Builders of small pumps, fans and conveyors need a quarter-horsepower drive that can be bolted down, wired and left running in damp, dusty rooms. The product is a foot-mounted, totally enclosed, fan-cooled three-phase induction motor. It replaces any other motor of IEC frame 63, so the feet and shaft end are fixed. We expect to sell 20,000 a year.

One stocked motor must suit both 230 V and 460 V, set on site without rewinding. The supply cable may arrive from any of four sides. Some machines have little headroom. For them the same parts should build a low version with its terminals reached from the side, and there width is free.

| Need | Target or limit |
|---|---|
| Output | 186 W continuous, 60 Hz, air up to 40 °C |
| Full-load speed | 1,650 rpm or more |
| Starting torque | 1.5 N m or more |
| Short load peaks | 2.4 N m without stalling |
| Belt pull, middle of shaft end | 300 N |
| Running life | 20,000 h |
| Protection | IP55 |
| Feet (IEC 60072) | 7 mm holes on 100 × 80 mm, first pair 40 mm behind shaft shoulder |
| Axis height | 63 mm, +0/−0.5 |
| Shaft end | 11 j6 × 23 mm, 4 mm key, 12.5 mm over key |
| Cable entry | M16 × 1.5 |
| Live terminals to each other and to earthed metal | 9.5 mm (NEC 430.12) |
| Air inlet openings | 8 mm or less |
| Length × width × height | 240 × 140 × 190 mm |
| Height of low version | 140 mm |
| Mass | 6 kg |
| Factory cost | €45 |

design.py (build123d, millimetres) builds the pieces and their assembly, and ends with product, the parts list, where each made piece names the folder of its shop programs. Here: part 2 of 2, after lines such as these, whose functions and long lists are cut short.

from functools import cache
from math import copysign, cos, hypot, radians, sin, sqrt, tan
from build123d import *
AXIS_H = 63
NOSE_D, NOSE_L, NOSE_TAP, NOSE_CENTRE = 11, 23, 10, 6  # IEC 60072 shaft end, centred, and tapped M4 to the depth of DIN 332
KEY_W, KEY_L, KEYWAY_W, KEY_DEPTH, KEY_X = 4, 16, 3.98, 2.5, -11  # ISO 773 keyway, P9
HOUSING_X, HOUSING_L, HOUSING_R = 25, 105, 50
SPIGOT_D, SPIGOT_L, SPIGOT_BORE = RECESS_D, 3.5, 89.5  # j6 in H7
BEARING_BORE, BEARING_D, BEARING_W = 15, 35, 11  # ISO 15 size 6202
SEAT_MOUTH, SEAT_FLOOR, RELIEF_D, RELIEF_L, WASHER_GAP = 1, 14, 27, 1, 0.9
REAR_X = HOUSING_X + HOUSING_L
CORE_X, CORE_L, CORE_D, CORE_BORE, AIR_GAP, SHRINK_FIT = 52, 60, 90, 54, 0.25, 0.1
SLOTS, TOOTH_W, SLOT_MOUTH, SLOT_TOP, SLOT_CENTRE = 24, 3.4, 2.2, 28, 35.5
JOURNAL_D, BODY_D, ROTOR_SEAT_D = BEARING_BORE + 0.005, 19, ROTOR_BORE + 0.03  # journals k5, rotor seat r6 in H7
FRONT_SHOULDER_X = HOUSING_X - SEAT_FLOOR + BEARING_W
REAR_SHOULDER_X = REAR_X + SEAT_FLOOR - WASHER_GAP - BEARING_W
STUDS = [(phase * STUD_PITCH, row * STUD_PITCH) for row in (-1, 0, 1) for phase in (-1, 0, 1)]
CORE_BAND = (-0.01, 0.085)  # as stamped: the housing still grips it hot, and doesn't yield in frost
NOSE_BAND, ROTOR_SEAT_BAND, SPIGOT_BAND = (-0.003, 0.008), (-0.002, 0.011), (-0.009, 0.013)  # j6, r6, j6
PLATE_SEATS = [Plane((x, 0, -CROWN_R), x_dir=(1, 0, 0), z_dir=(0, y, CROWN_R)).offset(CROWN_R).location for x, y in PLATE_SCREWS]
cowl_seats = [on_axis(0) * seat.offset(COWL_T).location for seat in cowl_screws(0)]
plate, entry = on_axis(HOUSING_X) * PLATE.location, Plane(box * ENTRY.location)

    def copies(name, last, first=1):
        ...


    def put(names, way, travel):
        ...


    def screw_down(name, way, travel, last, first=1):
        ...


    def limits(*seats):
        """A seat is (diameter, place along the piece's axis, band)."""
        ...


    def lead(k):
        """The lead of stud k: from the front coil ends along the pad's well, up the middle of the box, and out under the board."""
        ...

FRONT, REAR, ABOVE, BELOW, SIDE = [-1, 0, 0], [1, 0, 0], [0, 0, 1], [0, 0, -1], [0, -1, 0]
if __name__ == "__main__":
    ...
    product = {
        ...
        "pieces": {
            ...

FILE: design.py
            "Plug seal": {"bought": "flat sealing ring M16, NBR, 16 x 20 x 1", "material": "rubber NBR", "finish": "black rubber"},
            "Foot lock washer": {"bought": "spring lock washer DIN 7980 5", "material": "spring steel", "finish": "zinc steel"},
            **{f"{name} lock washer": {"bought": "spring lock washer DIN 127 B4", "material": "spring steel", "finish": "zinc steel"}
               for name in ("Shield", "Box", "Earth", "Board", "Terminal", "Lid")},
            "Foot screw": {"bought": "ISO4762 M5x14", "finish": "zinc steel"},
            "Shield screw": {"bought": "ISO4017 M4x20", "finish": "zinc steel"},
            "Cowl screw": {"bought": "ISO7380 M4x8 with locking patch", "finish": "zinc steel"},
            "Box screw": {"bought": "ISO7045 M4x12", "finish": "zinc steel"},
            "Board screw": {"bought": "ISO7045 M4x12", "finish": "zinc steel"},
            "Lid screw": {"bought": "ISO7045 M4x16", "finish": "zinc steel"},
            "Plate screw": {"bought": "ISO7045 M3x6 with locking patch", "finish": "zinc steel"},
            "Earth screw": {"bought": "ISO7045 M4x10", "finish": "zinc steel"},
            "Earth washer": {"bought": "ISO7089 M4", "finish": "zinc steel"},
            "Terminal stud": {"bought": "ISO4017 M4x16", "material": "brass", "finish": "brass"},
            "Terminal washer": {"bought": "small washer ISO 7092 4", "material": "brass", "finish": "brass"},
            "Terminal nut": {"bought": "ISO4032 M4", "material": "brass", "finish": "brass"},
            **{name: {"bought": "ISO4035 M4", "material": "brass", "finish": "brass"} for name in ("Stud nut", "Lead nut")},
        },
        "bodies": {"frame": ["Housing-1"],
                   "rotor": ["Shaft-1", "Rotor core-1", "Cage-1", "Key-1", "Fan-1", "Circlip-1", *copies("Bearing inner ring", 2)]},
        "joins": [
            # the housing is shrunk on at 180 C and the cast rotor at 350 C
            ["Stator core-1", "Housing-1", "press"], ["Shaft-1", "Rotor core-1", "press"],
            ["Cage-1", "Rotor core-1", "overmould"], *[["Terminal board-1", name, "overmould"] for name in copies("Terminal stud", 9)],
            ["Key-1", "Shaft-1", "press"], ["Fan-1", "Shaft-1", "press"], ["Circlip-1", "Shaft-1", "snap"],
            ["Lip seal-1", "Front shield-1", "press"], ["Lip seal-2", "Rear shield-1", "press"], ["Rating plate-1", "Housing-1", "glue"],
            *[[name, "Shaft-1", "press"] for name in copies("Bearing inner ring", 2)],
            # what bonds liners, wedges and winding is the impregnating varnish
            *[[name, "Winding-1", "glue"] for name in copies("Slot liner", SLOTS) + copies("Slot wedge", SLOTS)],
            *[[name, "Stator core-1", "glue"] for name in copies("Slot liner", SLOTS)],
        ],
        "tolerances": {
            "Stator core": limits((CORE_D + SHRINK_FIT, CORE_L / 2, CORE_BAND)),
            "Housing": limits((CORE_D, HOUSING_L / 2, "H7")),
            "Shaft": limits((NOSE_D, KEY_X, NOSE_BAND), (ROTOR_SEAT_D, CORE_X + CORE_L / 2, ROTOR_SEAT_BAND),
                            (JOURNAL_D, FRONT_SHOULDER_X - BEARING_W / 2, "js5"), (JOURNAL_D, REAR_SHOULDER_X + BEARING_W / 2, "js5")),
            **{f"{end} shield": limits((SPIGOT_D, -SPIGOT_L / 2, SPIGOT_BAND)) for end in ("Front", "Rear")},
        },
        "joints": [{"name": "shaft", "type": "hinge", "on": "frame", "moves": "rotor", "at": [0, 0, AXIS_H], "axis": [1, 0, 0]}],
        # the washer bears on the rear bearing's outer ring, which stands still, and loads the rotor through the balls
        "springs": [{"copy": "Wave washer-1", "from": ["frame", [REAR_X + SEAT_FLOOR, 0, AXIS_H]],
                     "to": ["rotor", [REAR_SHOULDER_X + BEARING_W, 0, AXIS_H]]}],
        "order": [
            {"put": ["Housing-1"]},
            # wedges and coils are drawn into the lined slots in one stroke
            {"group": "stator", "steps": [{"put": ["Stator core-1"]}, put(copies("Slot liner", SLOTS), REAR, 70),
                                          {"put": ["Winding-1"], "in_place": "wound"}, put(copies("Slot wedge", SLOTS), REAR, 90)]},
            # the leads are already on the winding; once the housing is cool they are fed along its channel and up the window
            put("@stator", REAR, 110), put(copies("Foot", 2), BELOW, 20), *screw_down("Foot", BELOW, 30, 4),
            {"group": "rotor", "steps": [{"put": ["Rotor core-1"]}, put("Cage-1", REAR, 90), put("Shaft-1", REAR, 160),
                                         put(["Bearing inner ring-1", "Bearing outer ring-1"], FRONT, 50),
                                         put(["Bearing inner ring-2", "Bearing outer ring-2"], REAR, 50)]},
            # both spigots are smeared with non-setting sealant, and grease keeps the wave washer in its seat
            put("@rotor", REAR, 170), put("Front shield-1", FRONT, 60), *screw_down("Shield", FRONT, 35, 3),
            {"group": "rear end", "steps": [{"put": ["Rear shield-1"]}, put("Wave washer-1", FRONT, 25)]},
            put("@rear end", REAR, 60), *screw_down("Shield", REAR, 35, 6, 4),
            put("Lip seal-1", FRONT, 35), put("Lip seal-2", REAR, 35), put("Fan-1", REAR, 30), put("Circlip-1", REAR, 10),
            put("Cowl-1", REAR, 60),
            *[put(f"Cowl screw-{k}", Plane(seat).z_dir, 15) for k, seat in enumerate(cowl_seats, 1)],
            put("Key-1", ABOVE, 10), put("Base gasket-1", ABOVE, 10), put("Terminal box-1", ABOVE, 20), *screw_down("Box", ABOVE, 50, 4),
            put("Earth washer-1", ABOVE, 30), put("Earth washer-2", ABOVE, 30), *screw_down("Earth", ABOVE, 35, 1),
            {"group": "board", "steps": [{"put": copies("Terminal stud", 9)}, put("Terminal board-1", BELOW, 30),
                                         put(copies("Stud nut", 9), ABOVE, 20)]},
            put("@board", ABOVE, 40), *screw_down("Board", ABOVE, 35, 2), put(copies("Lead nut", 9), ABOVE, 20),
            put(copies("Link", 3), ABOVE, 20), put(copies("Link", 6, 4), ABOVE, 20),
            put(copies("Terminal washer", 9), ABOVE, 20), put(copies("Terminal lock washer", 9), ABOVE, 20),
            put(copies("Terminal nut", 9), ABOVE, 20), put("Plug seal-1", SIDE, 10), put("Entry plug-1", SIDE, 15),
            put("Lid gasket-1", ABOVE, 10), put("Lid-1", ABOVE, 15), *screw_down("Lid", ABOVE, 25, 4),
            put("Rating plate-1", SIDE, 10), put(copies("Plate screw", 2), Plane(plate * PLATE_SEATS[0]).z_dir, 12),
        ],
        "harnesses": [lead(k) for k in range(len(STUDS))],
        # it stands by itself as delivered; under these loads its feet are bolted to a base
        # watts are those at the shaft, for about 265 that go in; volts are 230 with the links moved
        "spec": {"volts": 460, "watts": 186, "ip": 55, "size": [214, 125, 169], "grams": 5100,
                 "mates": [["Foot-1", "IEC 63 feet"], ["Shaft-1", "keyed shaft 11"], ["Terminal box-1", "M16x1.5", entry.origin, entry.z_dir]],
                 "loads": [{"joint": "shaft", "newton_metres": 2.7},  # breakdown torque
                           {"on": "Shaft-1", "newtons": 300, "way": SIDE, "at": [-NOSE_L / 2, 0, AXIS_H]}]},  # belt pull
        "show": [{"move": {"shaft": 180}, "seconds": 1.5}, {"move": {"shaft": 1800}, "seconds": 4.5, "steady": True}],
    }
